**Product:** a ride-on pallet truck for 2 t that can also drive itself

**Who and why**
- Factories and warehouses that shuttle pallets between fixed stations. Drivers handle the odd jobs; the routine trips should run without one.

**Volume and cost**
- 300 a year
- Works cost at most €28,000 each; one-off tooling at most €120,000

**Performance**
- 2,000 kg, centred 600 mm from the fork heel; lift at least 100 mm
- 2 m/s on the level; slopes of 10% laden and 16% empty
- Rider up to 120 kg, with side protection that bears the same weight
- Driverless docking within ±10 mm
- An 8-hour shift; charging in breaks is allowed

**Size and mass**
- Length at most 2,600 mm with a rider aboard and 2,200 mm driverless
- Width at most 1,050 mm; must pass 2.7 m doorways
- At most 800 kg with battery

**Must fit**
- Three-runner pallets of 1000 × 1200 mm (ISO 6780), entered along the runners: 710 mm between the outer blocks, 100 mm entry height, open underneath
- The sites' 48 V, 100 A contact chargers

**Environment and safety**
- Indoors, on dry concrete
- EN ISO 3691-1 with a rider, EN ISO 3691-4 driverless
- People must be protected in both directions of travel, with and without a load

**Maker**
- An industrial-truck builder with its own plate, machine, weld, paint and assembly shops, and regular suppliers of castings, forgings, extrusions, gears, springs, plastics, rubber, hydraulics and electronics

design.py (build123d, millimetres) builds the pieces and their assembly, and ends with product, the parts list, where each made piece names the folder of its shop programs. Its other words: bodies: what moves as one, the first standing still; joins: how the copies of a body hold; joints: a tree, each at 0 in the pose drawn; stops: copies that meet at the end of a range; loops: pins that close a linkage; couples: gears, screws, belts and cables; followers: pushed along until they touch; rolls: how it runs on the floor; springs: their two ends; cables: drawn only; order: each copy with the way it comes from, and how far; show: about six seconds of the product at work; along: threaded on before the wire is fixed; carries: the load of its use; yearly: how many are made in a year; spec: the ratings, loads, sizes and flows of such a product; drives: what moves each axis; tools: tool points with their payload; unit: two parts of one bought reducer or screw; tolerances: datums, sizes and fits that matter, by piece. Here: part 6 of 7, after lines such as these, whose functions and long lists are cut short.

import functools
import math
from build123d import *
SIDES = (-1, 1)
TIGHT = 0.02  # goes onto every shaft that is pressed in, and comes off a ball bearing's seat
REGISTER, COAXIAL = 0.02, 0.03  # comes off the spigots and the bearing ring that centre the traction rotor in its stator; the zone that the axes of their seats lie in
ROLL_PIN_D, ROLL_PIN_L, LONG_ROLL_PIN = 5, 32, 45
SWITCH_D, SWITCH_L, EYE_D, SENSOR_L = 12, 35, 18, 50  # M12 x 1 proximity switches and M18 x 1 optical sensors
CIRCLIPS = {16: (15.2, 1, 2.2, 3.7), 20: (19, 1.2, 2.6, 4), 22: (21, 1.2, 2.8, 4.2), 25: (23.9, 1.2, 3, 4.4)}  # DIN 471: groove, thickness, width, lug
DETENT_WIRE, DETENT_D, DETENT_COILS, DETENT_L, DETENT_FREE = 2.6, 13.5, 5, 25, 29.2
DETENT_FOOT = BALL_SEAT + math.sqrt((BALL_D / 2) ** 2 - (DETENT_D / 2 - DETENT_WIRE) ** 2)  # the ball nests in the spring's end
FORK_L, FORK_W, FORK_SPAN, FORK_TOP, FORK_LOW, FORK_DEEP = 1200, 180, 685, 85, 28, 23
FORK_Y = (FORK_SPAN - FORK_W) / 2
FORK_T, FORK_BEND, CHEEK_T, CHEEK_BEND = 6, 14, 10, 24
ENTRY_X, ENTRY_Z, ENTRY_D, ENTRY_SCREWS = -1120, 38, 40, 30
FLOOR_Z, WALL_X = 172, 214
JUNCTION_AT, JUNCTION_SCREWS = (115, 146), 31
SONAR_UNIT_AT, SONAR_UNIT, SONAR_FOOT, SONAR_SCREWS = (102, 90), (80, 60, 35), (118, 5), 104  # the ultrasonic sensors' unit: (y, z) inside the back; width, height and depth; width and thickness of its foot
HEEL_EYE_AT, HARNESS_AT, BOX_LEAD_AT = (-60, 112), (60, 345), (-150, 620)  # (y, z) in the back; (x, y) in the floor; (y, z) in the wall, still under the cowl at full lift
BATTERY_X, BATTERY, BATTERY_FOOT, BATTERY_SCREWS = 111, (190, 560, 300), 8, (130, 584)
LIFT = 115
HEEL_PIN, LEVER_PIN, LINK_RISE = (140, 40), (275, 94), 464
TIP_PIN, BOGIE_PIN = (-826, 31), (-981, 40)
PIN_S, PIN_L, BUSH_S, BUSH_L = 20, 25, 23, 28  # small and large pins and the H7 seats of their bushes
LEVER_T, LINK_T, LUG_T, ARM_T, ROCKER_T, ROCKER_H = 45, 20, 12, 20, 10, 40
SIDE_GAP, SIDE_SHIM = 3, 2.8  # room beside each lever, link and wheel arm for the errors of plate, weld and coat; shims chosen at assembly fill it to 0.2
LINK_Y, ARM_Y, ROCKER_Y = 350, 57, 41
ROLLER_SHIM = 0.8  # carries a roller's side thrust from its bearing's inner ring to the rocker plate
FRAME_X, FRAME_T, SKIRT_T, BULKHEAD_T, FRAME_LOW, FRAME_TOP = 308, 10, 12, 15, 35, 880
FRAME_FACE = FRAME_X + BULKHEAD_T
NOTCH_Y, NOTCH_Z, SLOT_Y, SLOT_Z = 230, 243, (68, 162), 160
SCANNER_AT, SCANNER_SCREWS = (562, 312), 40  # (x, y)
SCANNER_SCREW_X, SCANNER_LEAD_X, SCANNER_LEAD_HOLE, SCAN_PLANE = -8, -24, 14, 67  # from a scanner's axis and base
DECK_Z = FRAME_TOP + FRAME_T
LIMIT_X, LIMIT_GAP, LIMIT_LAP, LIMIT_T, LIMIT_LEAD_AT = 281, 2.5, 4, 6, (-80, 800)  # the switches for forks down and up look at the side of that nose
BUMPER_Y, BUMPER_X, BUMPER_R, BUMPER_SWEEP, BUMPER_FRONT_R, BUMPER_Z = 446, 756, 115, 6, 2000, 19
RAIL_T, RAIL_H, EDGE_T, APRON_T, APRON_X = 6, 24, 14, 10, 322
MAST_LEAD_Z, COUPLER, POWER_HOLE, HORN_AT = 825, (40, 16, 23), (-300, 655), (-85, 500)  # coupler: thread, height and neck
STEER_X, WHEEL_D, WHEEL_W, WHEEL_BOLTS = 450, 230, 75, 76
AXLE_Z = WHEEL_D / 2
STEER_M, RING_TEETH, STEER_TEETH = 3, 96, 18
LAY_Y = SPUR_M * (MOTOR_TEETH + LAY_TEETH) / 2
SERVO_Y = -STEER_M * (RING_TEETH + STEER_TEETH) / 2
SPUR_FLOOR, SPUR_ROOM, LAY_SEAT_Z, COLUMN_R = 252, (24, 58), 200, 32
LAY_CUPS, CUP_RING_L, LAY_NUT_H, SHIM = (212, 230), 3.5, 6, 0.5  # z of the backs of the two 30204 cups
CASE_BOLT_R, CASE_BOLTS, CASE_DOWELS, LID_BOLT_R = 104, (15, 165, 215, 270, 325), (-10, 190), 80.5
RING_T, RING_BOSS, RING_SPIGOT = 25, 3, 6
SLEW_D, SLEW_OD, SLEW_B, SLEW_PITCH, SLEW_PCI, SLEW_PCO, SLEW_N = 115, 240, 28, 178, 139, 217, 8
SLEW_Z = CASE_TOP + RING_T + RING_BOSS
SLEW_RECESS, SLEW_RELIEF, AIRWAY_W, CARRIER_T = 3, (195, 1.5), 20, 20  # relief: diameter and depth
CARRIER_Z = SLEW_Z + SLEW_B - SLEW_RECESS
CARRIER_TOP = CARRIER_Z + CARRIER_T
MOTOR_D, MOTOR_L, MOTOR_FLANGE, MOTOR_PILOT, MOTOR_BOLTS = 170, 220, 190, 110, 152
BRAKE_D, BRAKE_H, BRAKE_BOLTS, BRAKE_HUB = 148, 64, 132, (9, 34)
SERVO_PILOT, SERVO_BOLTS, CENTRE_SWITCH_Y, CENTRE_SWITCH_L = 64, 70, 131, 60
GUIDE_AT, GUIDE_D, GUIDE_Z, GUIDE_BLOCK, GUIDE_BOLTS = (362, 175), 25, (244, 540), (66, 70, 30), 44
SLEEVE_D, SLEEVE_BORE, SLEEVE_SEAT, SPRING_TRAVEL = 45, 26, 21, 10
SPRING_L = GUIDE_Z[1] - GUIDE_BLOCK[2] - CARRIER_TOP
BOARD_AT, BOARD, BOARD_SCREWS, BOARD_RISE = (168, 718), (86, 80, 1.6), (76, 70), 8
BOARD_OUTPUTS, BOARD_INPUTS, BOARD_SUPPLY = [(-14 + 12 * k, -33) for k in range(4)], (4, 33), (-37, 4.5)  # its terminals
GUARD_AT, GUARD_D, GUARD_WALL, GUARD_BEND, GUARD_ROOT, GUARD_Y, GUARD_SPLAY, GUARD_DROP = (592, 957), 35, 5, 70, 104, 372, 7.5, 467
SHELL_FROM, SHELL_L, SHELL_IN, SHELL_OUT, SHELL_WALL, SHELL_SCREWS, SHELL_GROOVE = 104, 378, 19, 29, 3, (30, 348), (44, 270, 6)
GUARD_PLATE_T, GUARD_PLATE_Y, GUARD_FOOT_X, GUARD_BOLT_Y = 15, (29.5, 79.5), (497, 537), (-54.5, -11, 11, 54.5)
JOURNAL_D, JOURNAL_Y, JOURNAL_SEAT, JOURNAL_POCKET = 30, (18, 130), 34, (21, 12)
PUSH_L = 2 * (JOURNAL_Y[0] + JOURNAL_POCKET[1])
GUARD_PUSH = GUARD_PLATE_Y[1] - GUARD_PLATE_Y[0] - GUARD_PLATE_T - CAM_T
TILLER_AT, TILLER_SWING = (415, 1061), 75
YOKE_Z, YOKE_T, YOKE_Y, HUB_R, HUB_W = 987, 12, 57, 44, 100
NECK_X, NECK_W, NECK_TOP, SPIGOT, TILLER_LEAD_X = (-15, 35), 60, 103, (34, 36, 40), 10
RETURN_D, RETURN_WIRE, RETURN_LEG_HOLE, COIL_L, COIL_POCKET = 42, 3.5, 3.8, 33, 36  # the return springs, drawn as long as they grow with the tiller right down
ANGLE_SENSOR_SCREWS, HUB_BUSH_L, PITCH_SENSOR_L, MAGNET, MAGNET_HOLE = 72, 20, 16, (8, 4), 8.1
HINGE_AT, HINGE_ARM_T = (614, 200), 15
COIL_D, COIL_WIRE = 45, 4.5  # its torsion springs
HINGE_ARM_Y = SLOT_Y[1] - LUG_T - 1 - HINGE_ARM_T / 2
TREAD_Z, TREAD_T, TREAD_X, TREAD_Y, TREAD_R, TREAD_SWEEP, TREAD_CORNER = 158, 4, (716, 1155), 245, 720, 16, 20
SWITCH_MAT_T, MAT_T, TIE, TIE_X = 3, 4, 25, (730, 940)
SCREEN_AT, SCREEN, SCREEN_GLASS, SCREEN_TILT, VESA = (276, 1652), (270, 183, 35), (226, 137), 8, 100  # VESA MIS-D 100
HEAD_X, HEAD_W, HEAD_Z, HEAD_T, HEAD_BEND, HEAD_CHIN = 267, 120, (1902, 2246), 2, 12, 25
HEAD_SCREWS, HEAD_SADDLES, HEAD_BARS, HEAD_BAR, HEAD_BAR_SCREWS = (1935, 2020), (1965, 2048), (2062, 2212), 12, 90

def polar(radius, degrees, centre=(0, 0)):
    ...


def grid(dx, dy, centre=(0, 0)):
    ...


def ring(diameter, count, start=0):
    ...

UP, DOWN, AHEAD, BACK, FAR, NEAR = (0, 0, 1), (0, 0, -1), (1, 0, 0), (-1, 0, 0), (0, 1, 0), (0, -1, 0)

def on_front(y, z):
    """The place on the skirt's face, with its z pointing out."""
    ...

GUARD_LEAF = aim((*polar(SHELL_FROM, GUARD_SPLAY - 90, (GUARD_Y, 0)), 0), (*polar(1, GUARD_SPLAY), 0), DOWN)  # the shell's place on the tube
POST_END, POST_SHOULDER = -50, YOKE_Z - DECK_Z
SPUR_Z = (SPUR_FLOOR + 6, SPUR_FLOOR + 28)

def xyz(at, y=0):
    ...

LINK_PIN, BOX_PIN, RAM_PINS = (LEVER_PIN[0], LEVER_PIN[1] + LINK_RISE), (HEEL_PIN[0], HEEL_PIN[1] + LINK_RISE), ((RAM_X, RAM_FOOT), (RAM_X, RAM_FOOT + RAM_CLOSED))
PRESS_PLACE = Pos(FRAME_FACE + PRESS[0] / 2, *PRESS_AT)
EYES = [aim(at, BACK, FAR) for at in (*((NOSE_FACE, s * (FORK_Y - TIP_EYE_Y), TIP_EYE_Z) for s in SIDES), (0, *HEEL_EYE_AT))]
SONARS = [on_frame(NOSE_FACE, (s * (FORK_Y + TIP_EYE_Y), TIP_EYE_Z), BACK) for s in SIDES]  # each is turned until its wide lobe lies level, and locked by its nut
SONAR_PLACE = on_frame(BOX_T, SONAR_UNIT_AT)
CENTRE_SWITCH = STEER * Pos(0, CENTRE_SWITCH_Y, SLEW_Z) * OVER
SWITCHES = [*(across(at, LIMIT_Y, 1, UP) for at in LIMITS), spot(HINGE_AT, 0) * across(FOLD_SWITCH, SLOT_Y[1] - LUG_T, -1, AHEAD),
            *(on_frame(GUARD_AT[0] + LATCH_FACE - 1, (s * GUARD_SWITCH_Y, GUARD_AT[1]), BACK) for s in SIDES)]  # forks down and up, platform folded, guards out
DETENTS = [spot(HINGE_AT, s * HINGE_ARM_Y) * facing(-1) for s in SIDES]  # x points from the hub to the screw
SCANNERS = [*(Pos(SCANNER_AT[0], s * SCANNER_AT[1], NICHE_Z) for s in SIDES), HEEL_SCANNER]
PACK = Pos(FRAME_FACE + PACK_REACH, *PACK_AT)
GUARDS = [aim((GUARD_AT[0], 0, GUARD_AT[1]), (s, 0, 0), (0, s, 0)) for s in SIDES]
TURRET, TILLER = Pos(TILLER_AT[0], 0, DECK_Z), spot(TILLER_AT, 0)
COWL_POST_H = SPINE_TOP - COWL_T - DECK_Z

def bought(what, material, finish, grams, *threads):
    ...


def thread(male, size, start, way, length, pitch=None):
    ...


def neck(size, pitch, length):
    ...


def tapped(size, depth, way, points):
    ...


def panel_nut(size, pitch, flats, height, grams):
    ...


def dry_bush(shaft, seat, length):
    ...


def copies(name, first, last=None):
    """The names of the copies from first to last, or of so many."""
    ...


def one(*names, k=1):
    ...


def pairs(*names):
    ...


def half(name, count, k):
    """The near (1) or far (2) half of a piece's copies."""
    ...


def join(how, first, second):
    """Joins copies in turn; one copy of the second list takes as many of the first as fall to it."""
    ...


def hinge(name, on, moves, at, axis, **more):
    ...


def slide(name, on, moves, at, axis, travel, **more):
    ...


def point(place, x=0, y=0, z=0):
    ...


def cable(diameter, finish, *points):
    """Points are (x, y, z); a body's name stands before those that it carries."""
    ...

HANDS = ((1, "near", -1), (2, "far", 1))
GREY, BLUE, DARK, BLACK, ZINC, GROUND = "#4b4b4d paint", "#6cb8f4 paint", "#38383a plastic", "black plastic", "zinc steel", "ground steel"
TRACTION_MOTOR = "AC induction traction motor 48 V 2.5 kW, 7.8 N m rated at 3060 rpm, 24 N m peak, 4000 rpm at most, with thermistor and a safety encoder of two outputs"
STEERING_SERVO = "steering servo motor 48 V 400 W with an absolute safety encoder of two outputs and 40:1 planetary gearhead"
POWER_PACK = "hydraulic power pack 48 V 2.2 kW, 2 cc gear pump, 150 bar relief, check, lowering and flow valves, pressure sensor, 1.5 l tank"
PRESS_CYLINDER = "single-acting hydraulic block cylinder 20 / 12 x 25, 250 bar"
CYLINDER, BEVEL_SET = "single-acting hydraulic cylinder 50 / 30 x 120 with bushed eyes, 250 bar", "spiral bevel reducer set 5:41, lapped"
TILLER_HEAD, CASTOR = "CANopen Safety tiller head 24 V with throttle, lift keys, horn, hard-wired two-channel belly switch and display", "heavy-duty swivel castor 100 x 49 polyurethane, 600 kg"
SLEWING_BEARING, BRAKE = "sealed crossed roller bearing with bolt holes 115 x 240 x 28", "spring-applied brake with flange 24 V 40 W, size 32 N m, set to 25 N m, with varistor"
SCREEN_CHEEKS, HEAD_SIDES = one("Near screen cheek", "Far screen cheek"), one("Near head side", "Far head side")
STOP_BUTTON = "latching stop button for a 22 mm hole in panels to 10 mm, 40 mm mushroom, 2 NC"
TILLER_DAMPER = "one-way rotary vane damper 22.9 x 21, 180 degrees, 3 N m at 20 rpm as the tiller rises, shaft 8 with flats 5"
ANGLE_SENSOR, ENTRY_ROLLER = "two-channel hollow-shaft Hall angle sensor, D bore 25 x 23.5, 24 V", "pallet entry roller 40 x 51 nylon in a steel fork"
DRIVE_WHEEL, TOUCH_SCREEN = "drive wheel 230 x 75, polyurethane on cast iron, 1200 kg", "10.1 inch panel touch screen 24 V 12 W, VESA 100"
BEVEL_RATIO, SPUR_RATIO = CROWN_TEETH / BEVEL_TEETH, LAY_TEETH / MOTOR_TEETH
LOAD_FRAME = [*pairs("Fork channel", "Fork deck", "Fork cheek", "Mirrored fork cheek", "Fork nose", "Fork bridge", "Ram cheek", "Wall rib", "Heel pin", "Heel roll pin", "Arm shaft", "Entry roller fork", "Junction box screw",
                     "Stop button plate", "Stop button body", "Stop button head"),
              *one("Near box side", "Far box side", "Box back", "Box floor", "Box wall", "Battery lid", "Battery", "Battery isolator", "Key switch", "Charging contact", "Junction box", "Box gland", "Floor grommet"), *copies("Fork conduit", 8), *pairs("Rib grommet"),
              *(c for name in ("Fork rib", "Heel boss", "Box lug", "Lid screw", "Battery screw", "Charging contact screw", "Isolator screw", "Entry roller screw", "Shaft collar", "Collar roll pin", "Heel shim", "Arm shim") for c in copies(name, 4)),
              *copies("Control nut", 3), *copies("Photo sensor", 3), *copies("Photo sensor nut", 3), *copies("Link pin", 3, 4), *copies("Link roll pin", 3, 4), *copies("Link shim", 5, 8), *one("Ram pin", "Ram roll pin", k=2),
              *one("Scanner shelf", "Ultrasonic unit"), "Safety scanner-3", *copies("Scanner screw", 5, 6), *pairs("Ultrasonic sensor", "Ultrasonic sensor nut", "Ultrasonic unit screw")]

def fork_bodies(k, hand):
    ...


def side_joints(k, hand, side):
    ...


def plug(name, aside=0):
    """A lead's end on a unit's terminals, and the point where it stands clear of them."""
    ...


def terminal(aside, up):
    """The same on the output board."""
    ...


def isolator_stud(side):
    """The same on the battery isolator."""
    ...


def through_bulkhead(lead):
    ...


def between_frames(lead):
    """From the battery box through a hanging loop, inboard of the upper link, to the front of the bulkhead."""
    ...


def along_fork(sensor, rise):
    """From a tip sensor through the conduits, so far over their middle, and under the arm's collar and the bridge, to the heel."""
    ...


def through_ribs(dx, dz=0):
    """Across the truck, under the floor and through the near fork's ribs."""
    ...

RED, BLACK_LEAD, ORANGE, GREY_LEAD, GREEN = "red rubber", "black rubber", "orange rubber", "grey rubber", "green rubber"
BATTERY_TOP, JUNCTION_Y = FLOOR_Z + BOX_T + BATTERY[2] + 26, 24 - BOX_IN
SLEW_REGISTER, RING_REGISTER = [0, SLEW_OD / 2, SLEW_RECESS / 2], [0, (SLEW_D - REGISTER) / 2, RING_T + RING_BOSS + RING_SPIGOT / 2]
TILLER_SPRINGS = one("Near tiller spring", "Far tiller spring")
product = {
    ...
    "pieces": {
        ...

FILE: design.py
        **{f"{name} roll pin": bought(f"slotted spring pin ISO 8752 {ROLL_PIN_D} x {length}, heavy duty", "spring steel", "oiled spring steel", round(length / 10))
           for length, names in ((ROLL_PIN_L, ("Lever", "Link", "Rod", "Tip", "Trunnion", "Axle", "Collar", "Hinge")), (LONG_ROLL_PIN, ("Heel", "Ram", "Guide"))) for name in names},
        "Lock dowel": bought("hardened dowel pin 12 m6 x 32, steel, ISO 8734", "hardened steel, 60 HRC", GROUND, 28),
        "Cam roll pin": bought("slotted spring pin ISO 8752 8 x 60, heavy duty", "spring steel", "oiled spring steel", 15),
        "Hub dowel": bought("hardened dowel pin 8 m6 x 20, steel, ISO 8734", "hardened steel, 60 HRC", GROUND, 8),
        **{f"{name} circlip": bought(f"shaft circlip DIN 471 {d} x {CIRCLIPS[d][1]}, groove {CIRCLIPS[d][0]} x {CIRCLIPS[d][1] + 0.1:.1f}", "spring steel", "blackened spring steel", grams)
           for name, d, grams in (("Motor", 16, 0.8), ("Brake", 20, 1.3), ("Servo", 22, 1.5), ("Post", 25, 1.9), ("Rotor", 25, 1.9))},
        "Cup circlip": bought("bore circlip DIN 472 47 x 1.75, groove 49.5 x 1.85", "spring steel", "blackened spring steel", 7),
        **{f"{name} shim": bought(f"shim ring {size} x {SHIM}, steel, DIN 988", "steel", GROUND, grams) for name, size, grams in (("Pinion", "20 x 28", 1), ("Crown", "35 x 45", 2.5), ("Lid", "42 x 52", 3))},  # thickness chosen at assembly
        "Roller shim": bought(f"pack of shim rings 20 x 28, {ROLLER_SHIM} thick in all, steel, DIN 988", "steel", GROUND, 2),
        **{f"{name} shim": bought(f"pack of shim rings {size}, {SIDE_SHIM} thick in all, steel, DIN 988", "steel", GROUND, grams)
           for size, grams, names in (("25 x 35", 10, ("Heel", "Arm")), ("20 x 28", 7, ("Lever", "Rod", "Link"))) for name in names},
        "Lay nut": bought("self-locking slotted bearing nut M20 x 1, 32 x 6", "steel", ZINC, 20, thread(False, 20, (0, 0, 0), UP, LAY_NUT_H, 1)),
        "Rivet nut": bought("blind rivet nut M6, flat head, sheet 3-5.5, steel", "zinc steel", ZINC, 5, thread(False, 6, (0, 0, -10), DOWN, 6.5)),
        **{f"{name} bush": dry_bush(PIN_S, BUSH_S, length) for name, length in (("Lever", 20), ("Link", 20), ("Rod", 20), ("Rocker", 10), ("Platform", 15), ("Hub", 20))},
        **{f"{name} bush": dry_bush(PIN_L, BUSH_L, length) for name, length in (("Heel", 20), ("Arm", 20), ("Guide", 20))},
        "Guard bush": dry_bush(JOURNAL_D, JOURNAL_SEAT, GUARD_PLATE_T),
        "Battery": bought("LiFePO4 traction battery 48 V 100 Ah with BMS, protection, fuse, thermistors and a switched charging port, steel case", "steel", "black paint", 55000),
        "Stop button plate": bought("yellow legend disc 60 mm for a 22 mm stop button", "PC", "#f0a21c plastic", 4),
        "Stop button body": bought(STOP_BUTTON, "PA6", "#f0a21c plastic", 42, neck(22, 1.5, 14)),
        "Stop button head": bought(STOP_BUTTON, "PA6", "#e8302a plastic", 14),
        "Key switch": bought("key switch 22 mm, off, manual, automatic, 60 V 5 A", "zinc", "chrome", 70, neck(22, 1.5, 14)),
        "Battery isolator": bought("battery isolator switch 80 V 250 A, breaks under load, panel flange, lockable knob, booted M10 studs", "PA6", "#e8302a plastic", 355),
        "Control nut": panel_nut(22, 1.5, 27, 3, 6),
        "Lamp nut": panel_nut(22, 1.5, 27, 3, 6),
        "Sensor nut": panel_nut(12, 1, 17, 4, 4),
        "Switch nut": panel_nut(SWITCH_D, 1, 17, 4, 4),
        "Photo sensor nut": panel_nut(EYE_D, 1, 24, 4, 8),
        "Mobile aerial nut": panel_nut(16, 1, 19, 2.5, 3),
        "Charging contact": bought("charging contact block 48 V 100 A with cover and interlock", "PA6", "#58585a plastic", 900),
        "Junction box": bought("sensor junction box 24 V with four glands and terminals", "PA6", BLACK, 90, *tapped(5, 10, UP, [(s * JUNCTION_SCREWS / 2, 0, 0) for s in SIDES])),
        "Photo sensor": bought("photoelectric sensor M18 x 1, 24 V, with 3 m lead", "brass", "nickel", 60, neck(EYE_D, 1, SENSOR_L)),
        "Ultrasonic sensor": bought("ultrasonic safety sensor M18 x 1, oval lobe of 34 by 10 degrees, reaches 2.5 m, with 3 m lead and keyed plug", "brass", "nickel", 60, neck(EYE_D, 1, SENSOR_L)),
        "Ultrasonic sensor nut": panel_nut(EYE_D, 1, 24, 4, 8),
        "Ultrasonic unit": bought("evaluation unit for two ultrasonic safety sensors, 24 V 4 W, category 3 PL d, two self-tested outputs for each", "aluminium", "#f2c81d paint", 250),
        "Proximity switch": bought("inductive safety switch M12 x 1 x 35, flush type, 24 V, 4 mm range, two self-tested outputs, with lead", "brass", "nickel", 22, neck(SWITCH_D, 1, SWITCH_L)),
        "Centre switch": bought("inductive safety switch M12 x 1 x 60, flush type, 24 V, 4 mm range, two self-tested outputs, with lead", "brass", "nickel", 35, neck(SWITCH_D, 1, CENTRE_SWITCH_L)),
        "Pitch sensor": bought("two-channel contactless Hall angle sensor, cartridge 22.9 x 16, 24 V, with lead", "aluminium", BLACK, 16),
        "Pitch magnet": bought("diametral disc magnet 8 x 4, NdFeB", "steel", "nickel", 1.5),
        "Wave spring": bought("crest-to-crest wave spring 35 x 44, free length 12, 200 N at 7", "spring steel", "oiled spring steel", 12),
        "Arm cap": bought("ribbed end plug for tube 100 x 40 x 5", "HDPE", "#4b4b4d plastic", 18),
        "Mast coupler": bought("bulkhead coupler M40 x 1.5 with keyed sockets on both faces: two M12, one M8, two SMA", "PA6", BLACK, 70, neck(COUPLER[0], 1.5, COUPLER[2])),
        "Coupler nut": panel_nut(COUPLER[0], 1.5, 46, 5, 24),
        "Switch mat": bought("pressure-sensitive switch mat 3 mm, 24 V, trips at 12 kg, made to outline", "PVC", "#d9dadc plastic", 700),
        "Pressure cylinder": bought(PRESS_CYLINDER, "steel", "blackened steel", 1050),
        "Pressure cylinder rod": bought(PRESS_CYLINDER, "steel", "chrome", 100),
        "Entry roller fork": bought(ENTRY_ROLLER, "steel", ZINC, 220, *tapped(5, 10, DOWN, [(0, s * ENTRY_SCREWS / 2, FORK_TOP - FORK_T - ENTRY_Z) for s in SIDES])),
        "Entry roller": bought(ENTRY_ROLLER, "PA6", "white plastic", 70),
        "Load roller": bought("load roller 80 x 70, polyurethane on steel, 47 mm bearing seats, 700 kg", "steel", "#e6e2b4 plastic", 950),
        "Lift cylinder": bought(CYLINDER, "steel", "black paint", 3200),
        "Lift cylinder rod": bought(CYLINDER, "steel", "chrome", 2200),
        "Contact edge": bought("rubber safety contact edge 24 x 14, 24 V, 8.2 kOhm", "rubber EPDM", "black rubber", 450),
        "Castor plate": bought(CASTOR, "steel", ZINC, 1100),
        "Castor fork": bought(CASTOR, "steel", ZINC, 1150),
        "Castor wheel": bought(CASTOR, "steel", "#b9892f plastic", 1300),
        "Safety scanner": bought("2D safety laser scanner 24 V 4 W, 270 degrees", "aluminium", BLACK, 300, *tapped(5, 10, DOWN, [(SCANNER_SCREW_X, s * SCANNER_SCREWS / 2, 0) for s in SIDES])),
        "Slewing bearing outer": bought(SLEWING_BEARING, "bearing steel 100Cr6", GROUND, 3900),
        "Slewing bearing inner": bought(SLEWING_BEARING, "bearing steel 100Cr6", GROUND, 3200, *tapped(8, SLEW_B, UP, [(*p, 0) for p in ring(SLEW_PCI, SLEW_N)])),
        "Traction motor": bought(TRACTION_MOTOR, "aluminium", "aluminium", 17000, *tapped(6, 20, DOWN, [(*p, MOTOR_L) for p in ring(BRAKE_BOLTS, 3)])),
        "Traction rotor": bought(TRACTION_MOTOR, "steel", GROUND, 8500),
        "Brake magnet": bought(BRAKE, "steel", ZINC, 4800),
        "Brake disc": bought(BRAKE, "steel", "blackened steel", 415),
        "Motor key": bought("square-ended parallel key DIN6885 B 5 x 5 x 18, steel C45", "steel C45", GROUND, 4),
        "Shaft key": bought("square-ended parallel key DIN6885 B 6 x 6 x 18, steel C45", "steel C45", GROUND, 5),
        "Steering servo": bought(STEERING_SERVO, "aluminium", "black paint", 3100),
        "Steering servo output": bought(STEERING_SERVO, "steel", GROUND, 1000),
        "Bevel pinion": bought(BEVEL_SET, "case-hardening steel 16MnCr5", GROUND, 330, thread(True, 20, (0, 0, SPUR_Z[1] - 2), UP, LAY_NUT_H + 2.5, 1)),
        "Crown wheel": bought(BEVEL_SET, "case-hardening steel 16MnCr5", GROUND, 2100),
        "Hub seal": bought("rotary shaft seal 45 x 62 x 7 NBR", "rubber NBR", "black rubber", 20),
        "Motor seal": bought("rotary shaft seal 20 x 42 x 7 NBR", "rubber NBR", "black rubber", 12),
        **{f"{name} bearing {part}": bought(f"tapered roller bearing ISO 355 {size}", "bearing steel 100Cr6", GROUND, grams) for name, size, part, grams in
           (("Hub", "30207, 35 x 72 x 18.25", "cone", 220), ("Hub", "30207, 35 x 72 x 18.25", "cup", 110), ("Lid", "30205, 25 x 52 x 16.25", "cone", 100), ("Lid", "30205, 25 x 52 x 16.25", "cup", 50),
            ("Lay", "30204, 20 x 47 x 15.25", "cone", 80), ("Lay", "30204, 20 x 47 x 15.25", "cup", 40))},
        "Shaft washer": bought("heavy washer DIN 7349 M10, 30 x 5", "steel", ZINC, 24),
        "Cover washer": bought("wide washer 6.4 x 18 x 1.6, black", "steel", "blackened steel", 3),
        "Head grommet": bought("cable grommet for a 14 mm hole in 2 mm sheet", "rubber EPDM", "black rubber", 1),
        "Arm grommet": bought("cable grommet for an 8.5 mm hole in 3 mm sheet", "rubber EPDM", "black rubber", 1),
        "Floor grommet": bought("cable grommet for a 24 mm hole in 8 mm plate", "rubber EPDM", "black rubber", 2),
        "Rib grommet": bought("cable grommet for a 24 mm hole in 15 mm plate", "rubber EPDM", "black rubber", 3),
        "Bulkhead grommet": bought("cable grommet for a 24 mm hole in 15 mm plate", "rubber EPDM", "black rubber", 3),
        "Top plate grommet": bought("cable grommet for a 24 mm hole in 10 mm plate", "rubber EPDM", "black rubber", 2),
        "Beam grommet": bought("cable grommet for a 22 mm hole in 4 mm plate", "rubber EPDM", "black rubber", 1),
        "Collar grommet": bought("cable grommet for a 32 mm hole in 5 mm plate", "rubber EPDM", "black rubber", 2),
        "Pole grommet": bought("cable grommet for a 20 mm hole in the wall of a tube", "rubber EPDM", "black rubber", 1),
        "Pole bush": bought("open end bush for tube 70 x 5", "HDPE", BLACK, 15),
        "Box gland": bought("split cable gland insert with strain relief, twelve leads, for a 90 x 36 slot in 8 mm plate", "rubber EPDM", "black rubber", 40),
        "Bulkhead gland": bought("split cable gland insert with strain relief, twelve leads, for a 90 x 36 slot in 15 mm plate", "rubber EPDM", "black rubber", 60),
        "Oil plug": bought("screw plug DIN 908 M10 x 1", "steel", ZINC, 8, neck(10, 1, 8)),
        "Breather": bought("gearbox vent valve M8 x 1", "brass", "brass", 9, neck(8, 1, 7)),
        "Plug ring": bought("sealing ring DIN 7603 10 x 13.5 x 1, copper", "copper", "copper", 0.5),
        "Drive wheel centre": bought(DRIVE_WHEEL, "cast iron", "black paint", 4800),
        "Drive wheel tyre": bought(DRIVE_WHEEL, "polyurethane", "#b9892f plastic", 1350),
        "Power pack": bought(POWER_PACK, "steel", "black paint", 14100),
        "Traction inverter": bought("AC traction inverter 48 V 250 A with safe torque off, and precharge from its key input", "aluminium", "aluminium", 1700),
        "Steering drive": bought("servo drive 48 V 30 A with safe torque off", "aluminium", BLACK, 550),
        "Main contactor": bought("DC contactor 48 V 200 A, coil 24 V 8 W with Zener clamp, and a mirror contact", "PA6", BLACK, 500),
        "Main fuse": bought("covered fuse holder with 200 A 80 V main fuse, 15 A control fuse and 5 A key fuse", "PA6", "#c9401f plastic", 180),
        "Navigation computer": bought("fanless navigation computer 24 V 40 W with Ethernet, CAN, Wi-Fi and 5G", "aluminium", "aluminium", 1400),
        "Safety controller": bought("safety controller 24 V 6 W, two-channel inputs, two encoder inputs, CANopen Safety, twelve safe outputs", "PC", "#f2c81d plastic", 450),
        **{name: bought("safety relay 24 V 2 W, 22.5 wide, two force-guided relays in series, 2 NO 6 A and 1 NC for read-back", "PC", "#f2c81d plastic", 160) for name in ("Safety relay", "Brake relay")},
        "Steering fuse": bought("covered fuse holder with 40 A 80 V fuse", "PA6", "#c9401f plastic", 60),
        "Converter": bought("isolated DC converter 48 V to 24 V 300 W", "aluminium", "aluminium", 600),
        "Board standoff": bought("hexagon standoff M3 x 8, male and female, brass", "brass", "nickel", 2, neck(3, 0.5, 5), thread(False, 3, (0, 0, BOARD_RISE), DOWN, 6)),
        "Cowl post": bought("hexagon standoff M6 x 90, male and female, steel", "steel", ZINC, 95, neck(6, 1, 8), thread(False, 6, (0, 0, COWL_POST_H), DOWN, 12)),
        "Horn": bought("disc horn 24 V 1.5 A, M8 stud", "steel", "black paint", 170, neck(8, 1.25, 10)),
        "Near platform spring": bought("torsion spring 4.5 x 45, 10.25 coils, left-hand, wound 205 degrees as fitted", "spring steel", ZINC, 190),
        "Far platform spring": bought("torsion spring 4.5 x 45, 10.25 coils, right-hand, wound 205 degrees as fitted", "spring steel", ZINC, 190),
        "Near tiller spring": bought("torsion spring 3.5 x 42, 7.8 coils, axial legs, right-hand, wound 80 degrees as fitted", "spring steel", ZINC, 80),  # pulling the tiller down winds both up: 4.1 to 8.0 N m together
        "Far tiller spring": bought("torsion spring 3.5 x 42, 7.8 coils, axial legs, left-hand, wound 80 degrees as fitted", "spring steel", ZINC, 80),
        "Tiller damper": bought(TILLER_DAMPER, "zinc", "nickel", 32),
        "Tiller damper shaft": bought(TILLER_DAMPER, "zinc", "nickel", 18),
        "Platform buffer": bought("polyurethane buffer 40 x 20, 90 Shore A, M8 stud", "polyurethane rubber", "black rubber", 45, neck(8, 1.25, 10)),
        "Angle sensor": bought(ANGLE_SENSOR, "PA6", BLACK, 80),
        "Angle sensor rotor": bought(ANGLE_SENSOR, "aluminium", "aluminium", 40),
        "Tiller head": bought(TILLER_HEAD, "PA6-GF30", "#4b4b4d plastic", 1700),
        "Belly button": bought(TILLER_HEAD, "PA6", "#f2463f plastic", 80),
        "Throttle": bought(TILLER_HEAD, "PA6", "#ee9a1d plastic", 50),
        "Horn button": bought(TILLER_HEAD, "PA6", "#a9a9ab plastic", 6),
        "Tiller display": bought(TILLER_HEAD, "PC", "#1408d8 plastic", 5),
        "Creep button": bought(TILLER_HEAD, "PA6", "#d5d5d7 plastic", 3),
        "Screen": bought(TOUCH_SCREEN, "aluminium", "#6a6a6c paint", 1700, *tapped(4, 8, UP, [(*p, -SCREEN[2]) for p in grid(VESA, VESA)])),
        "Screen glass": bought(TOUCH_SCREEN, "glass", BLACK, 150),
        "Lidar": bought("3D lidar 24 V 7 W, Ethernet", "aluminium", "#2a2a2c plastic", 270, *tapped(4, 8, UP, [(s * 24, 0, 0) for s in SIDES])),
        "Depth camera": bought("3D obstacle camera 24 V 6 W, Ethernet", "aluminium", "#707072 paint", 320, *tapped(4, 8, DOWN, [(s * HEAD_BAR_SCREWS / 2, 0, -HEAD_T) for s in SIDES])),
        "Warning lamp": bought("flashing LED beacon 52 mm, 24 V 2 W", "PC", "#ffe600 plastic", 45, neck(22, 1.5, 14)),
        "Spot lamp": bought("LED floor spot 44 mm, 24 V 3 W", "PC", "#34341c plastic", 50, neck(22, 1.5, 14)),
        "Signal lamp": bought("LED status lamp 12 mm, 24 V", "PC", "#2fe0d8 plastic", 12, neck(12, 1, 14)),
        "Side sensor": bought("side obstacle sensor 24 V 2 W, M12 neck", "aluminium", "#707072 paint", 140, neck(12, 1, 12)),
        "Aerial": bought("Wi-Fi rod aerial 214 mm, M8 bulkhead stud", "PC", "#dcdcde plastic", 45, neck(8, 1.25, 10)),
        "Mobile aerial": bought("5G puck aerial 46 mm, M16 neck", "PC", "#2c2c34 plastic", 60, neck(16, 1, 6)),
    },
    "bodies": {
        "drive frame": ["Bulkhead-1"],
        "load frame": LOAD_FRAME,
        "lever": [*pairs("Lever", "Rod pin", "Rod roll pin"), "Cross tube-1", *copies("Lever bush", 4), *copies("Heel bush", 4), *copies("Rod shim", 4)],
        "cylinder": ["Lift cylinder-1"],
        "cylinder rod": ["Lift cylinder rod-1"],
        "pressure rod": ["Pressure cylinder rod-1"],
        **{name: parts for k, hand, _ in HANDS for name, parts in fork_bodies(k, hand).items()},
        "carrier": [*one("Carrier", "Slewing bearing outer", "Traction motor", "Brake magnet", "Steering servo", "Centre switch"), "Switch nut-6", *pairs("Guide sleeve"), *copies("Guide bush", 4),
                    *copies("Slewing bearing screw", SLEW_N), *copies("Motor screw", 4), *copies("Brake screw", 3), *copies("Servo screw", 4)],
        "gear case": [*one("Gear case", "Ring gear", "Slewing bearing inner", "Case lid", "Lid O-ring", "Breather", "Motor seal", "Hub seal", "Hub bearing cup", "Lid bearing cup", "Lid shim",
                           "Motor bearing outer", "Cup spacer", "Cup ring", "Cup circlip"), *copies("Ring gear screw", SLEW_N),
                      *copies("Gear case screw", len(CASE_BOLTS)), *pairs("Case ear screw", "Gear case dowel", "Lay bearing cup", "Oil plug", "Plug ring"), *copies("Case lid screw", 6)],
        "steering pinion": one("Steering servo output", "Steering pinion", "Shaft key", "Servo circlip"),
        "rotor": [*one("Traction rotor", "Brake disc", "Motor pinion", "Motor key", "Motor bearing inner", "Motor circlip", "Brake circlip"), "Shaft key-3"],
        "lay shaft": [*one("Bevel pinion", "Pinion shim", "Cone spacer", "Lay gear", "Lay nut"), "Shaft key-2", *pairs("Lay bearing cone")],
        "drive wheel": [*one("Wheel shaft", "Hub bearing cone", "Lid bearing cone", "Crown shim", "Crown wheel", "Shaft washer", "Shaft screw", "Drive wheel centre", "Drive wheel tyre"), *copies("Wheel screw", 5)],
        "platform": [*pairs("Platform arm", "Heel pad", "Platform tie", "Platform bush"), *one("Platform deck", "Platform rim", "Switch mat", "Platform mat")],
        "tiller post": [*one("Tiller post", "Post circlip", "Angle sensor rotor", "Rotor circlip", "Yoke base", "Yoke stop", "Friction washer", "Wave spring", "Pitch magnet", "Tiller damper shaft"),
                        *pairs("Turret bearing inner", "Yoke cheek", "Hub dowel", "Hub cap"), *copies("Hub cap screw", 6)],
        "tiller": [*one("Tiller arm", "Tiller head", "Belly button", "Horn button", "Tiller display", "Creep button", "Tiller head screw", "Pitch sensor", "Tiller damper", "Damper set screw"), *pairs("Hub bush", "Throttle"), *TILLER_SPRINGS],
    },
    "joins": [
        *(j for name in ("Fork deck", "Fork cheek", "Mirrored fork cheek") for j in join("weld", copies(name, 2), pairs("Fork channel"))),
        *(j for name in ("Fork nose", "Fork bridge", "Fork cheek", "Mirrored fork cheek") for j in join("weld", copies(name, 2), pairs("Fork deck"))),
        *(j for name in ("Fork cheek", "Mirrored fork cheek") for j in join("weld", copies(name, 2), pairs("Fork bridge"))),
        *(j for k, _, _ in HANDS for j in join("weld", half("Fork conduit", 8, k), one("Fork deck", *["Fork channel"] * 3, k=k))),
        *join("weld", copies("Fork rib", 4), pairs("Fork channel")), *join("weld", copies("Fork rib", 4), pairs("Fork bridge")), *join("weld", copies("Fork rib", 4), "Box floor-1"), *join("weld", copies("Fork rib", 4), "Box wall-1"),
        *join("weld", [*pairs("Fork channel"), *copies("Fork rib", 4), *one("Near box side", "Far box side", "Box floor", "Scanner shelf")], "Box back-1"),
        *join("weld", [*one("Near box side", "Far box side", "Box floor"), *copies("Box lug", 4), *pairs("Ram cheek")], "Box wall-1"),
        *join("weld", one("Near box side", "Far box side"), "Box floor-1"),
        *join("weld", copies("Shaft collar", 4)[::2], pairs("Mirrored fork cheek")), *join("weld", copies("Shaft collar", 4)[1::2], pairs("Fork cheek")),
        *join("weld", pairs("Lever"), "Cross tube-1"), *join("weld", copies("Rod cheek", 8), pairs("Rod bar")), *join("weld", copies("Wheel arm", 4), pairs("Arm bridge")),
        *join("weld", [*one("Skirt", "Top plate"), *pairs("Gusset", "Castor shelf", "Ram lug"), *copies("Frame lug", 8)], "Bulkhead-1"), *join("weld", pairs("Gusset"), "Top plate-1"),
        *join("weld", [*pairs("Castor shelf", "Niche wall", "Niche roof", "Cover strip", "Hook keeper", "Inner hinge lug", "Outer hinge lug"), "Apron-1"], "Skirt-1"),
        *join("weld", pairs("Detent block"), pairs("Outer hinge lug")), *join("weld", pairs("Slot guard"), pairs("Inner hinge lug")), *join("weld", pairs("Slot guard"), pairs("Detent block")),
        *(j for name in ("Inner hinge lug", "Outer hinge lug", "Slot guard") for j in join("weld", pairs("Slot roof"), pairs(name))),
        *join("weld", pairs("Niche wall"), pairs("Niche roof")), *join("weld", "Apron-1", "Bumper rail-1"),
        *join("weld", pairs("Guide sleeve"), "Carrier-1"), *join("weld", pairs("Guard journal"), pairs("Guard tube")), *join("weld", pairs("Heel pad"), pairs("Platform arm")),
        *join("weld", copies("Heel boss", 4), copies("Fork rib", 4)), *join("weld", pairs("Wall rib"), "Box wall-1"),
        *join("weld", pairs("Buffer stop"), "Skirt-1"), *join("weld", pairs("Limit bracket", "Seam strip"), "Bulkhead-1"),
        *join("weld", [*pairs("Platform arm", "Platform tie"), "Platform rim-1"], "Platform deck-1"), *(j for tie in pairs("Platform tie") for j in join("weld", pairs("Platform arm"), tie)),
        *join("weld", copies("Guard plate", 4), "Guard foot-1"), *join("weld", copies("Guard plate", 4), "Latch bar-1"),
        *join("weld", [*one("Tiller post", "Yoke stop"), *pairs("Yoke cheek")], "Yoke base-1"),
        *join("weld", pairs("Mast leg"), pairs("Mast foot")), *join("weld", [*pairs("Mast leg"), "Pole arm-1"], "Mast beam-1"),
        *join("weld", "Pole-1", "Pole collar-1"), *join("weld", *SCREEN_CHEEKS), *join("weld", SCREEN_CHEEKS, "Screen plate-1"),

        *join("weld", *HEAD_SIDES), *join("weld", pairs("Pod arm"), HEAD_SIDES), *(seam for side in HEAD_SIDES for seam in join("weld", [*pairs("Head saddle"), *copies("Head bar", 3)], side)),
        # Bushes, roll pins, dowels, cups and seals are sold oversize and drawn at their nominal size, and the brass inserts are melted in
        *(j for name, count, into in (("Lever bush", 4, pairs("Lever")), ("Heel bush", 4, pairs("Lever")), ("Link bush", 4, pairs("Upper link")), ("Rod bush", 8, copies("Rod cheek", 8)),
                                      ("Arm bush", 4, copies("Wheel arm", 4)), ("Trunnion roll pin", 4, copies("Bogie trunnion", 4)), ("Guide roll pin", 2, pairs("Guide rod")), ("Rocker bush", 4, copies("Rocker plate", 4)),
                                      ("Roller bearing inner", 8, copies("Roller axle", 4)), ("Roller bearing outer", 8, copies("Load roller", 4)),
                                      ("Platform bush", 2, pairs("Platform arm")), ("Guard bush", 4, copies("Guard plate", 4)), ("Hub bush", 2, "Tiller arm-1"),
                                      ("Lever roll pin", 2, pairs("Lever pin")), ("Heel roll pin", 2, pairs("Heel pin")), ("Link roll pin", 4, copies("Link pin", 4)), ("Rod roll pin", 2, pairs("Rod pin")),
                                      ("Tip roll pin", 2, pairs("Tip pin")), ("Collar roll pin", 4, pairs("Arm shaft")), ("Ram roll pin", 2, pairs("Ram pin")), ("Hinge roll pin", 2, pairs("Hinge pin")),
                                      ("Cam roll pin", 2, pairs("Guard journal")), ("Cam roll pin", 2, pairs("Guard cam")), ("Shell insert", 4, pairs("Guard shell")), ("Hood insert", 2, "Guard hood-1"),
                                      ("Gear case dowel", 2, "Ring gear-1"), ("Turret dowel", 2, "Tiller turret-1"), ("Hub dowel", 2, pairs("Yoke cheek")), ("Pole bush", 1, "Pole-1"),
                                      ("Turret bearing inner", 2, "Tiller post-1"), ("Turret bearing outer", 2, "Tiller turret-1"),
                                      ("Lay bearing cone", 2, "Bevel pinion-1"), ("Lay bearing cup", 2, "Gear case-1"), ("Motor bearing inner", 1, "Traction rotor-1"), ("Motor bearing outer", 1, "Ring gear-1"),
                                      ("Axle roll pin", 8, copies("Roller axle", 4)), ("Lock dowel", 2, pairs("Guard cam")), ("Arm cap", 1, "Pole arm-1"), ("Motor seal", 1, "Ring gear-1"),
                                      ("Hub seal", 1, "Gear case-1"), ("Hub bearing cup", 1, "Gear case-1"), ("Lid bearing cup", 1, "Case lid-1"),
                                      ("Hub bearing cone", 1, "Wheel shaft-1"), ("Lid bearing cone", 1, "Wheel shaft-1"))
          for j in join("press", copies(name, count), into)),
        *join("press", pairs("Guide bush"), pairs("Guide sleeve")), *join("press", copies("Guide bush", 3, 4), pairs("Guide sleeve")),
        *join("crimp", copies("Rivet nut", 4), "Pole-1"),  # their necks fold behind the wall
        *join("snap", one("Post circlip", "Rotor circlip", "Motor circlip", "Brake circlip", "Servo circlip", "Cup circlip"), one("Tiller post", "Tiller post", "Traction rotor", "Traction rotor", "Steering servo output", "Gear case")),
        *join("snap", pairs("Head grommet"), HEAD_SIDES), *join("snap", pairs("Arm grommet"), pairs("Pod arm")), *join("snap", one("Bulkhead gland", "Bulkhead grommet"), "Bulkhead-1"),
        *join("snap", one("Box gland", "Floor grommet", "Pole grommet"), one("Box wall", "Box floor", "Pole")), *join("snap", pairs("Rib grommet"), pairs("Fork rib")),
        *join("snap", pairs("Top plate grommet"), "Top plate-1"), *join("snap", pairs("Beam grommet"), "Mast beam-1"), *join("snap", "Collar grommet-1", "Pole arm-1"),
        *join("glue", one("Pitch sensor", "Pitch magnet"), ["Tiller arm-1", "Hub cap-2"]),
        *join("glue", "Contact edge-1", "Bumper rail-1"), *join("glue", one("Switch mat", "Platform mat"), one("Platform deck", "Switch mat")), *join("glue", "Tiller pad-1", "Guard hood-1"), *join("glue", "Screen glass-1", "Screen-1"),
        *join("glue", pairs("Guard pad"), pairs("Guard shell")), *join("glue", [*one("Near reflector", "Far reflector"), *pairs("Cover hook")], "Front cover-1"),
    ],
    "joints": [
        hinge("cylinder", "drive frame", "cylinder", xyz(RAM_PINS[0]), FAR),
        slide("lift", "cylinder", "cylinder rod", xyz(RAM_PINS[1]), UP, (0, LIFT)),
        hinge("lever", "drive frame", "lever", xyz(LEVER_PIN), FAR),
        hinge("heel", "lever", "load frame", xyz(HEEL_PIN), NEAR),
        *(j for hand in HANDS for j in side_joints(*hand)),
        slide("suspension", "drive frame", "carrier", xyz((GUIDE_AT[0], CARRIER_Z)), UP, (-SPRING_TRAVEL, SPRING_TRAVEL)),
        slide("pressure rod", "drive frame", "pressure rod", point(PRESS_PLACE), UP, (-SPRING_TRAVEL, SPRING_TRAVEL)),
        hinge("steering", "carrier", "gear case", (STEER_X, 0, SLEW_Z), UP, range=[-90, 90]),
        hinge("steering pinion", "carrier", "steering pinion", (STEER_X, SERVO_Y, CARRIER_Z), UP),
        hinge("traction", "gear case", "drive wheel", (STEER_X, 0, AXLE_Z), FAR),
        hinge("lay shaft", "gear case", "lay shaft", (STEER_X, LAY_Y, LAY_SEAT_Z), UP),
        hinge("rotor", "gear case", "rotor", (STEER_X, 0, SLEW_Z), UP),
        hinge("platform", "drive frame", "platform", xyz(HINGE_AT), NEAR, range=[0, 90], holds_by=one("Detent ball", "Platform arm")),
        hinge("tiller turn", "drive frame", "tiller post", (TILLER_AT[0], 0, DECK_Z), UP, range=[-90, 90], holds_by=one("Friction washer", "Tiller turret")),
        hinge("tiller pitch", "tiller post", "tiller", xyz(TILLER_AT), FAR, range=[0, TILLER_SWING]),
    ],
    "loops": [
        {"between": ["cylinder rod", "load frame"], "at": xyz(RAM_PINS[1]), "axis": list(FAR)},
        *({"between": [f"{hand} link", "load frame"], "at": xyz(BOX_PIN, side * LINK_Y), "axis": list(FAR)} for _, hand, side in HANDS),
        *({"between": [f"{hand} rod", f"{hand} wheel arm"], "at": xyz(TIP_PIN, side * FORK_Y), "axis": list(FAR)} for _, hand, side in HANDS),
    ],
    "stops": [
        {"joint": "suspension", "at": -SPRING_TRAVEL, "between": ["Guide sleeve-1", "Guide block-1"]},
        {"joint": "suspension", "at": SPRING_TRAVEL, "between": ["Guide sleeve-1", "Guide block-3"]},
        {"joint": "platform", "at": 0, "between": one("Heel pad", "Platform buffer")},
        {"joint": "platform", "at": 90, "between": one("Platform arm", "Detent block")},
        *({"joint": f"{hand} guard.turn", "at": at, "between": [f"Guard cam-{k}", "Latch bar-1"]} for k, hand, _ in HANDS for at in (0, 90)),
        *({"joint": f"{hand} guard.slide", "at": side * GUARD_PUSH * pushed, "between": [f"Guard cam-{k}", f"Guard plate-{2 * k - pushed}"]} for k, hand, side in HANDS for pushed in (0, 1)),
        *({"joint": "tiller turn", "at": 90 * side, "between": ["Yoke stop-1", f"Turret dowel-{k}"]} for k, _, side in HANDS),
        *({"joint": "tiller pitch", "at": at, "between": one("Tiller arm", "Hub dowel")} for at in (0, TILLER_SWING)),
    ],
    "couples": [
        {"follows": "lay shaft", "drive": "traction", "ratio": BEVEL_RATIO, "between": one("Bevel pinion", "Crown wheel"), "unit": True},
        {"follows": "rotor", "drive": "lay shaft", "ratio": -SPUR_RATIO, "between": one("Motor pinion", "Lay gear")},
        {"follows": "steering pinion", "drive": "steering", "ratio": -RING_TEETH / STEER_TEETH, "between": one("Steering pinion", "Ring gear")},
    ],
    "followers": [
        *({"joint": f"{hand} platform ball", "between": one("Detent ball", "Platform arm", k=k), "toward": -1} for k, hand, _ in HANDS),
        {"joint": "pressure rod", "between": one("Pressure cylinder rod", "Carrier"), "toward": -1},  # oil pushes it, not a spring
    ],
    "springs": [
        *({"copy": f"Drive spring-{k}", "from": ["carrier", xyz((GUIDE_AT[0], CARRIER_TOP), side * GUIDE_AT[1])], "to": ["drive frame", xyz((GUIDE_AT[0], CARRIER_TOP + SPRING_L), side * GUIDE_AT[1])]} for k, _, side in HANDS),
        *({"copy": f"Detent spring-{k}", "from": [f"{hand} platform ball", point(p, DETENT_FOOT)], "to": ["drive frame", point(p, DETENT_FOOT + DETENT_L)]} for (k, hand, _), p in zip(HANDS, DETENTS)),
        {"copy": "Guard spring-1", "from": ["near guard", xyz(GUARD_AT, -PUSH_L / 2)], "to": ["far guard", xyz(GUARD_AT, PUSH_L / 2)]},
        *({"copy": TILLER_SPRINGS[k - 1], "from": ["tiller post", xyz(polar(RETURN_D / 2, 90, TILLER_AT), side * (YOKE_Y + 1))],
           "to": ["tiller", xyz(polar(RETURN_D / 2, 90, TILLER_AT), side * (HUB_W / 2 - COIL_POCKET - 7))]} for k, _, side in HANDS),
        *({"copy": f"{hand.title()} platform spring-1", "from": ["drive frame", [on_front(SLOT_Y[0] + LUG_T + 4, 0).position.X + COIL_WIRE / 2, side * (SLOT_Y[0] + LUG_T + 4), HINGE_AT[1] - 60]],
           "to": ["platform", xyz(polar(COIL_D / 2, -45, HINGE_AT), side * HINGE_ARM_Y)]} for _, hand, side in HANDS),
    ],
    "rolls": {"along": list(AHEAD), "driven_by": "traction", "wheels": [
        ["traction", "Drive wheel tyre-1"], *([f"{hand} castor wheel", f"Castor wheel-{k}"] for k, hand, _ in HANDS),
        *([f"{hand} roller {n}", f"Load roller-{2 * k - 2 + n}"] for k, hand, _ in HANDS for n in (1, 2))]},
    "drives": [
        {"joint": "traction", "by": one("Traction motor", "Traction rotor"), "rated": 170, "peak": 520, "speed": 996, "brake": True, "with": "steering"},
        {"joint": "steering", "by": one("Steering servo", "Steering servo output"), "rated": 220, "peak": 440, "speed": 80},
        {"joint": "lift", "by": one("Lift cylinder", "Lift cylinder rod"), "rated": 26500, "peak": 29400, "speed": 47, "brake": True},  # its brake is the pack's check valve
    ],
    "tools": [{"on": "Fork channel-1", "at": [-600, 0, FORK_TOP], "payload_kg": 2000}],
    "carries": [{"on": pairs("Fork channel", "Fork deck"), "newtons": 19620}, {"on": ["Platform mat-1"], "newtons": 1180}],
    "spec": {"grams": 700000, "volts": 48, "run_hours": 8, "size": [FORK_L + TREAD_X[1], None, None], "mates": [["Screen plate-1", "VESA 100"]],
             "loads": [{"on": "Guard tube-1", "newtons": 1180, "way": list(BACK), "at": [round(c) for c in point(GUARDS[0] * GUARD_LEAF, y=-SHELL_L / 2)]}]},  # the rider's weight on a raised guard, turned with it as it hangs
    "tolerances": {  # the registers between the traction motor's stator and its rotor's 6204
        "Carrier": {"general": "ISO 2768-mK", "datums": [[0, SLEW_PCO / 2, SLEW_RECESS], SLEW_REGISTER],
                    "features": [{"at": SLEW_REGISTER, "size": "H7"}, {"at": [0, MOTOR_PILOT / 2, CARRIER_T / 2], "size": "H7", "position": COAXIAL}]},
        "Ring gear": {"general": "ISO 2768-mK", "datums": [[0, SLEW_D / 2 + 3, RING_T + RING_BOSS], RING_REGISTER],
                      "features": [{"at": RING_REGISTER, "size": "js6"}, {"at": [0, (47 - TIGHT) / 2, RING_T + RING_BOSS], "size": "JS7", "position": COAXIAL}]}},
    # The gear case is sealed to the ring gear with flange sealant and filled with gear oil to its upper plug, so that the spur gears dip and all bearings under them are drowned; the steering gears are greased.
    # Oil: tank, pump, check valve, then both cylinders side by side, 115 bar to hold 2 t and 135 to lift it; the relief valve opens at 150 bar; the lowering valve lets it back through the flow valve.
    # 48 V: battery, 100 Ah and 250 A peak, through the isolator, the 200 A fuse and the main contactor to the traction inverter (60 A, 200 A peak), the pump motor (60 A) and, by its own 40 A fuse, the steering drive (10 A, 30 A peak);
    #   the inverter is held to 150 A while the pump runs. The 15 A control fuse feeds the converter.
    #   The 5 A key fuse feeds the key switch, and only that feeds the converter's enable and the inverter's key input, which charges both drives before the contactor closes.
    #   The charging contact feeds the battery's port with 100 A, and is dead until the BMS switches it.
    # 24 V: converter, 12.5 A, to both safety relays, the output board, computer (1.7 A) and safety controller, which feed the screen, tiller head and sensors.
    # Traction motor: inverter, three 25 mm2 leads, and its thermistor. Steering servo: steering drive. Each encoder has one lead to its drive and one to the safety controller.
    # Two safety relays, each on two safe outputs of its own and read back before each start, with no flywheel diode: one switches the main contactor's coil (0.35 A), the brake relay both poles of the brake (1.7 A).
    #   In an ordinary stop the inverter brakes along a watched ramp and the brake drops at standstill; the contactor stays closed, so the truck steers and lifts with its brake on.
    # Output board, switched by the safety controller: pump contactor 0.5 A, lowering valve 0.8 A, horn 1.5 A, lamps 0.3 A.
    # Safety controller inputs, two channels: both stop buttons, belly switch, three scanners, both ultrasonic sensors by their unit, both encoders, centre switch, tiller angle and pitch, forks down and up, platform folded, guards out;
    #   watched by their end resistors: contact edge and switch mat; one channel: side sensors, fork sensors, oil pressure, mode of the key; CANopen Safety: throttle and keys of the tiller head.
    #   An emergency stop opens the contactor, drops the brake and takes the torque off both drives by their own leads. The tiller drives from 10 to 68 degrees of pitch and brakes at both ends.
    #   The scanners' fields follow speed and steering; driverless and forks first, the speed is held to 0.3 m/s.
    #   Forks first, the heel scanner guards the floor between, beside and beyond the forks; with the forks up, when a load hides its view, the ultrasonic sensors in the tips guard the way ahead of the pallet.
    #   The fork switches choose the fields, and with neither made the truck doesn't drive itself. Heel scanner and ultrasonic unit each have a lead of their own to the safety controller, which feeds them (0.2 A each).
    # Computer: lidar, camera, screen and safety controller by Ethernet; inverter, steering drive and battery by CAN; aerials by coax. The mast's leads unplug at two couplers.
    "cables": [
        cable(10, RED, "load frame", (BATTERY_X, -130, BATTERY_TOP), (BATTERY_X - 10, -110, 565), (BATTERY_X - 10, 20, 610), *isolator_stud(-1)[::-1]),
        cable(10, RED, "load frame", *isolator_stud(1), (150, 80, 665), (132, -80, 632), *between_frames("plus"), (415, -300, 680), (422, -275, 725), *plug("fuse", -5)[::-1]),
        cable(10, BLACK_LEAD, "load frame", (BATTERY_X, -150, BATTERY_TOP), (BATTERY_X + 6, -146, 590), *between_frames("minus"), (420, -310, 655), (440, -325, 622), *plug("inverter", -30)[::-1]),
        cable(5, GREEN, "load frame", (BATTERY_X + 20, -170, BATTERY_TOP), (BATTERY_X + 25, -174, 595), *between_frames("battery"), (410, -240, 672), (425, -200, 715), *plug("computer", -52)[::-1]),
        *(cable(4, GREY_LEAD, *plug("safety controller", aside), (445, -60, 700), *way, *plug(name, far)[::-1])
          for aside, name, way, far in ((-32, "inverter", [(440, -235, 640)], 0), (-24, "steering drive", [(420, -225, 650), (418, -245, 470)], 10))),
        cable(10, RED, *plug("fuse", 5), (435, -275, 770), (445, -305, 760), *plug("contactor", 14)[::-1]),
        cable(10, RED, *plug("contactor", -14), (445, -345, 705), (450, -345, 630), *plug("inverter", -46)[::-1]),
        *(cable(9, ORANGE, *plug("inverter", 10 + 18 * k), (440 + 14 * (2 - k), -270 + 14 * k, 592), "carrier", (STEER_X + 16 - 16 * k, -170, 572), (STEER_X + 16 - 16 * k, -118, 562)) for k in range(3)),
        cable(5, GREY_LEAD, *plug("inverter", -10), (470, -290, 590), "carrier", (STEER_X + 32, -170, 560), (STEER_X + 32, -118, 550)),
        cable(6, RED, *plug("contactor", -4), (445, -315, 772), (425, -255, 768), *plug("steering fuse", -2)[::-1]),
        cable(6, RED, *plug("steering fuse", 2), (440, -250, 715), (485, -310, 620), (470, -335, 460), *plug("steering drive", -35)[::-1]),
        cable(4, RED, *plug("inverter", 32), (425, -240, 625), (405, -185, 640), *plug("converter", -20)[::-1]),
        cable(5, GREY_LEAD, *plug("safety controller", -10), (465, -70, 700), (495, -200, 630), (498, -215, 585), "carrier", (STEER_X + 34, -165, 572), (STEER_X + 32, -118, 570)),
        cable(5, GREEN, *plug("safety controller", -17), (455, -80, 695), (480, -245, 610), (480, -270, 530), "carrier", (STEER_X + 16, -235, 502), (STEER_X + 16, SERVO_Y - 30, 500)),
        cable(6, BLACK_LEAD, *plug("inverter", -20), (440, -320, 560), (440, -320, 450), *plug("steering drive", -20)[::-1]),
        *(cable(d, colour, *plug("steering drive", aside), (STEER_X + dx, -262, 430), "carrier", (STEER_X + dx, -235, 490), (STEER_X + dx, SERVO_Y - 30, 500)) for d, colour, aside, dx in ((8, ORANGE, 20, 0), (5, GREEN, 36, -16))),
        cable(4, GREY_LEAD, *plug("safety controller", 13), (470, 90, 700), (500, 170, 560), (500, 185, 470), "carrier", (STEER_X + 20, CENTRE_SWITCH_Y + 15, 430), (STEER_X, CENTRE_SWITCH_Y, 400), point(CENTRE_SWITCH, z=-CENTRE_SWITCH_L)),
        cable(4, GREY_LEAD, *plug("safety controller", 7), (450, 80, 690), (440, 135, 600), point(PACK, 30, -120), point(PACK, 30, -100)),
        cable(9, RED, *plug("contactor", 5), (465, -300, 765), (480, -100, 770), (470, 110, 745), (412, 165, 718), point(PACK, 8, -84, 150)),
        cable(9, BLACK_LEAD, *plug("inverter", -38), (470, -300, 640), (490, -100, 690), (470, 110, 700), (412, 165, 694), point(PACK, 8, -84, 126)),
        cable(4, RED, *plug("fuse"), (400, -235, 690), (400, -200, 640), *plug("converter", -50)[::-1]),
        cable(4, BLACK_LEAD, *plug("inverter", 52), (420, -215, 618), *plug("converter", -35)[::-1]),
        cable(6, GREY_LEAD, *plug("converter", 40), (405, -70, 672), (410, 60, 682), (405, 128, 705), *terminal(*BOARD_SUPPLY)[::-1]),
        cable(5, GREY_LEAD, *plug("converter"), (410, -145, 680), *plug("computer", -15)[::-1]),
        cable(5, GREY_LEAD, *plug("converter", 20), (425, -60, 690), *plug("safety controller", -36)[::-1]),
        cable(6, GREY_LEAD, *plug("safety controller", 36), (432, 100, 765), (405, 160, 758), *terminal(*BOARD_INPUTS)[::-1]),
        cable(5, GREEN, *plug("safety controller", -28), (425, -35, 752), *plug("computer", 68)[::-1]),
        *(cable(5, GREEN, *plug("computer", aside), (425, -215, 700), (428, -235, z), *plug(name, 44)[::-1]) for aside, name, z in ((-68, "inverter", 630), (-60, "steering drive", 450))),
        cable(5, GREY_LEAD, *plug("converter", 52), (412, -50, 676), (428, 50, 700), *plug("safety relay", -4)[::-1]),
        cable(4, GREY_LEAD, *plug("safety relay", 4), (431, 97, 741), *plug("brake relay", -4)[::-1]),
        cable(5, GREY_LEAD, *plug("safety controller", 39), (438, 70, 744), *plug("safety relay", -1)[::-1]),
        cable(5, GREY_LEAD, *plug("safety controller", 34), (446, 80, 750), *plug("brake relay")[::-1]),
        cable(5, BLACK_LEAD, *plug("brake relay", 4), (440, 122, 715), (442, 130, 660), "carrier", (STEER_X - 4, 105, 618), (STEER_X, BRAKE_D / 2, CARRIER_TOP + MOTOR_L + 28)),
        cable(5, BLACK_LEAD, *plug("safety relay", 2), (450, 55, 720), (455, -200, 720), *plug("contactor", -9)[::-1]),
        cable(4, BLACK_LEAD, *terminal(*BOARD_OUTPUTS[0]), (388, 178, 678), point(PACK, -12, -84, 120)),
        cable(4, BLACK_LEAD, *terminal(*BOARD_OUTPUTS[1]), (430, 170, 650), (490, 215, 610), (495, 255, 606), point(PACK, 92, -22, 18)),
        cable(4, BLACK_LEAD, *terminal(*BOARD_OUTPUTS[2]), (385, 160, 650), (350, 100, 630), (345, -10, 600), (372, -98, 548), (372, -98, 515), (FRAME_FACE + 30, *HORN_AT)),
        *(cable(4, GREY_LEAD, *plug("safety controller", 20 + 2 * s), (425, -10, 785), *((x, LIMIT_LEAD_AT[0], LIMIT_LEAD_AT[1] + 4 * s) for x in (370, FRAME_FACE, FRAME_X - 4)),
                point(p, 12, 12, -SWITCH_L - 26), point(p, z=-SWITCH_L - 14), point(p, z=-SWITCH_L)) for s, p in zip(SIDES, SWITCHES)),
        *(cable(5, GREEN, *plug("safety controller", 10 * s), (455, s * 80, 782), (480, s * 260, 780), (492, s * 322, 680), (505, s * 322, 420), (535, s * 314, 230), point(p, SCANNER_LEAD_X, 0, 30), point(p, SCANNER_LEAD_X)) for s, p in zip(SIDES, SCANNERS)),
        cable(4, GREY_LEAD, *plug("safety controller", 28), (470, 120, 775), (520, 200, 660), (540, 215, 420), (570, 222, 280), (578, 210, 232), point(SWITCHES[2], z=-SWITCH_L)),
        cable(4, BLACK_LEAD, *plug("safety controller", 32), (470, 128, 775), (522, 208, 660), (538, 222, 420), (545, 215, 240), (560, 170, 168), (590, 118, 168), (622, 108, 168), (640, 104, 166), (656, 100, 140), (664, 100, 105),
              "platform", (686, 100, 105), (694, 100, 145), (TREAD_X[0] - 10, 100, TREAD_Z + TREAD_T + 1), (TREAD_X[0], 100, TREAD_Z + TREAD_T + SWITCH_MAT_T / 2)),  # hangs in a loop for the folding
        *(cable(4, GREY_LEAD, *plug("safety controller", 3 * s), (480, s * 14, 800), (536, s * 6, 860), (544, s * 6, 890), (570, s * 4, 908), (610, s * 4, 915), (655, s * 14, 935), (667, s * 48, 955), point(p, z=-SWITCH_L)) for s, p in zip(SIDES, SWITCHES[3:])),
        cable(3, GREY_LEAD, *plug("safety controller", 24), (422, 20, 790), (TILLER_AT[0], 4, 820), "tiller post", point(TURRET, 0, 4, POST_END), point(TURRET, 0, 4, POST_SHOULDER + YOKE_T - 4),
              point(TILLER, 0, 4, -14), "tiller", point(TILLER, 0, 7, -3), point(TILLER, 0, HUB_W / 2 - HUB_BUSH_L - 1 - PITCH_SENSOR_L)),
        cable(4, BLACK_LEAD, (APRON_X, -BUMPER_Y - EDGE_T / 2, 31), (305, -440, 33), (296, -390, 36), (292, -330, 50), (296, -310, 120), (290, -306, 500), *through_bulkhead("edge"),
              (430, -270, 660), (440, -60, 720), *plug("safety controller", -20)[::-1]),
        cable(4, GREY_LEAD, *plug("safety controller"), (450, 20, 790), (465, 5, 850), point(TURRET, 31, 0, -24)),
        cable(6, BLACK_LEAD, *plug("safety controller", -39), (432, -16, 780), (TILLER_AT[0], -2, 820), "tiller post", point(TURRET, 0, -2, POST_END), point(TURRET, 0, -2, POST_SHOULDER + YOKE_T - 4),
              point(TILLER, 0, -2, -28), "tiller", point(TILLER, TILLER_LEAD_X, 0, 16), point(TILLER, TILLER_LEAD_X, 0, 40), point(TILLER, TILLER_LEAD_X, 0, NECK_TOP + SPIGOT[2] + 10)),
        cable(9, GREY_LEAD, "load frame", (JUNCTION_AT[0] - 34, JUNCTION_Y - 12, 143), (HARNESS_AT[0] + 2, -355, 150), (HARNESS_AT[0], -HARNESS_AT[1], FLOOR_Z + 4), (HARNESS_AT[0], -HARNESS_AT[1], 640), (100, -260, 720),
              *between_frames("forks"), (420, -250, 668), (435, -70, 705), *plug("safety controller", -14)[::-1]),
        cable(4, GREY_LEAD, *along_fork(EYES[0], -2), (90, -335, 130), (JUNCTION_AT[0] - 16, JUNCTION_Y, 143)),
        cable(4, GREY_LEAD, *along_fork(EYES[1], -2), (150, 165, 135), *through_ribs(3), (150, -345, 150), (JUNCTION_AT[0] + 16, JUNCTION_Y, 143)),
        cable(4, BLACK_LEAD, *along_fork(SONARS[0], 2), (95, -328, 122), (158, -338, 138), *through_ribs(0, -5.5)[:0:-1], (150, 0, 135), (95, 70, 100), *(point(SONAR_PLACE, -20, 0, SONAR_UNIT[2] + out) for out in (20, 0))),
        cable(4, BLACK_LEAD, *along_fork(SONARS[1], 2), (62, 170, 76), (78, 142, 86), *(point(SONAR_PLACE, 20, 0, SONAR_UNIT[2] + out) for out in (20, 0))),
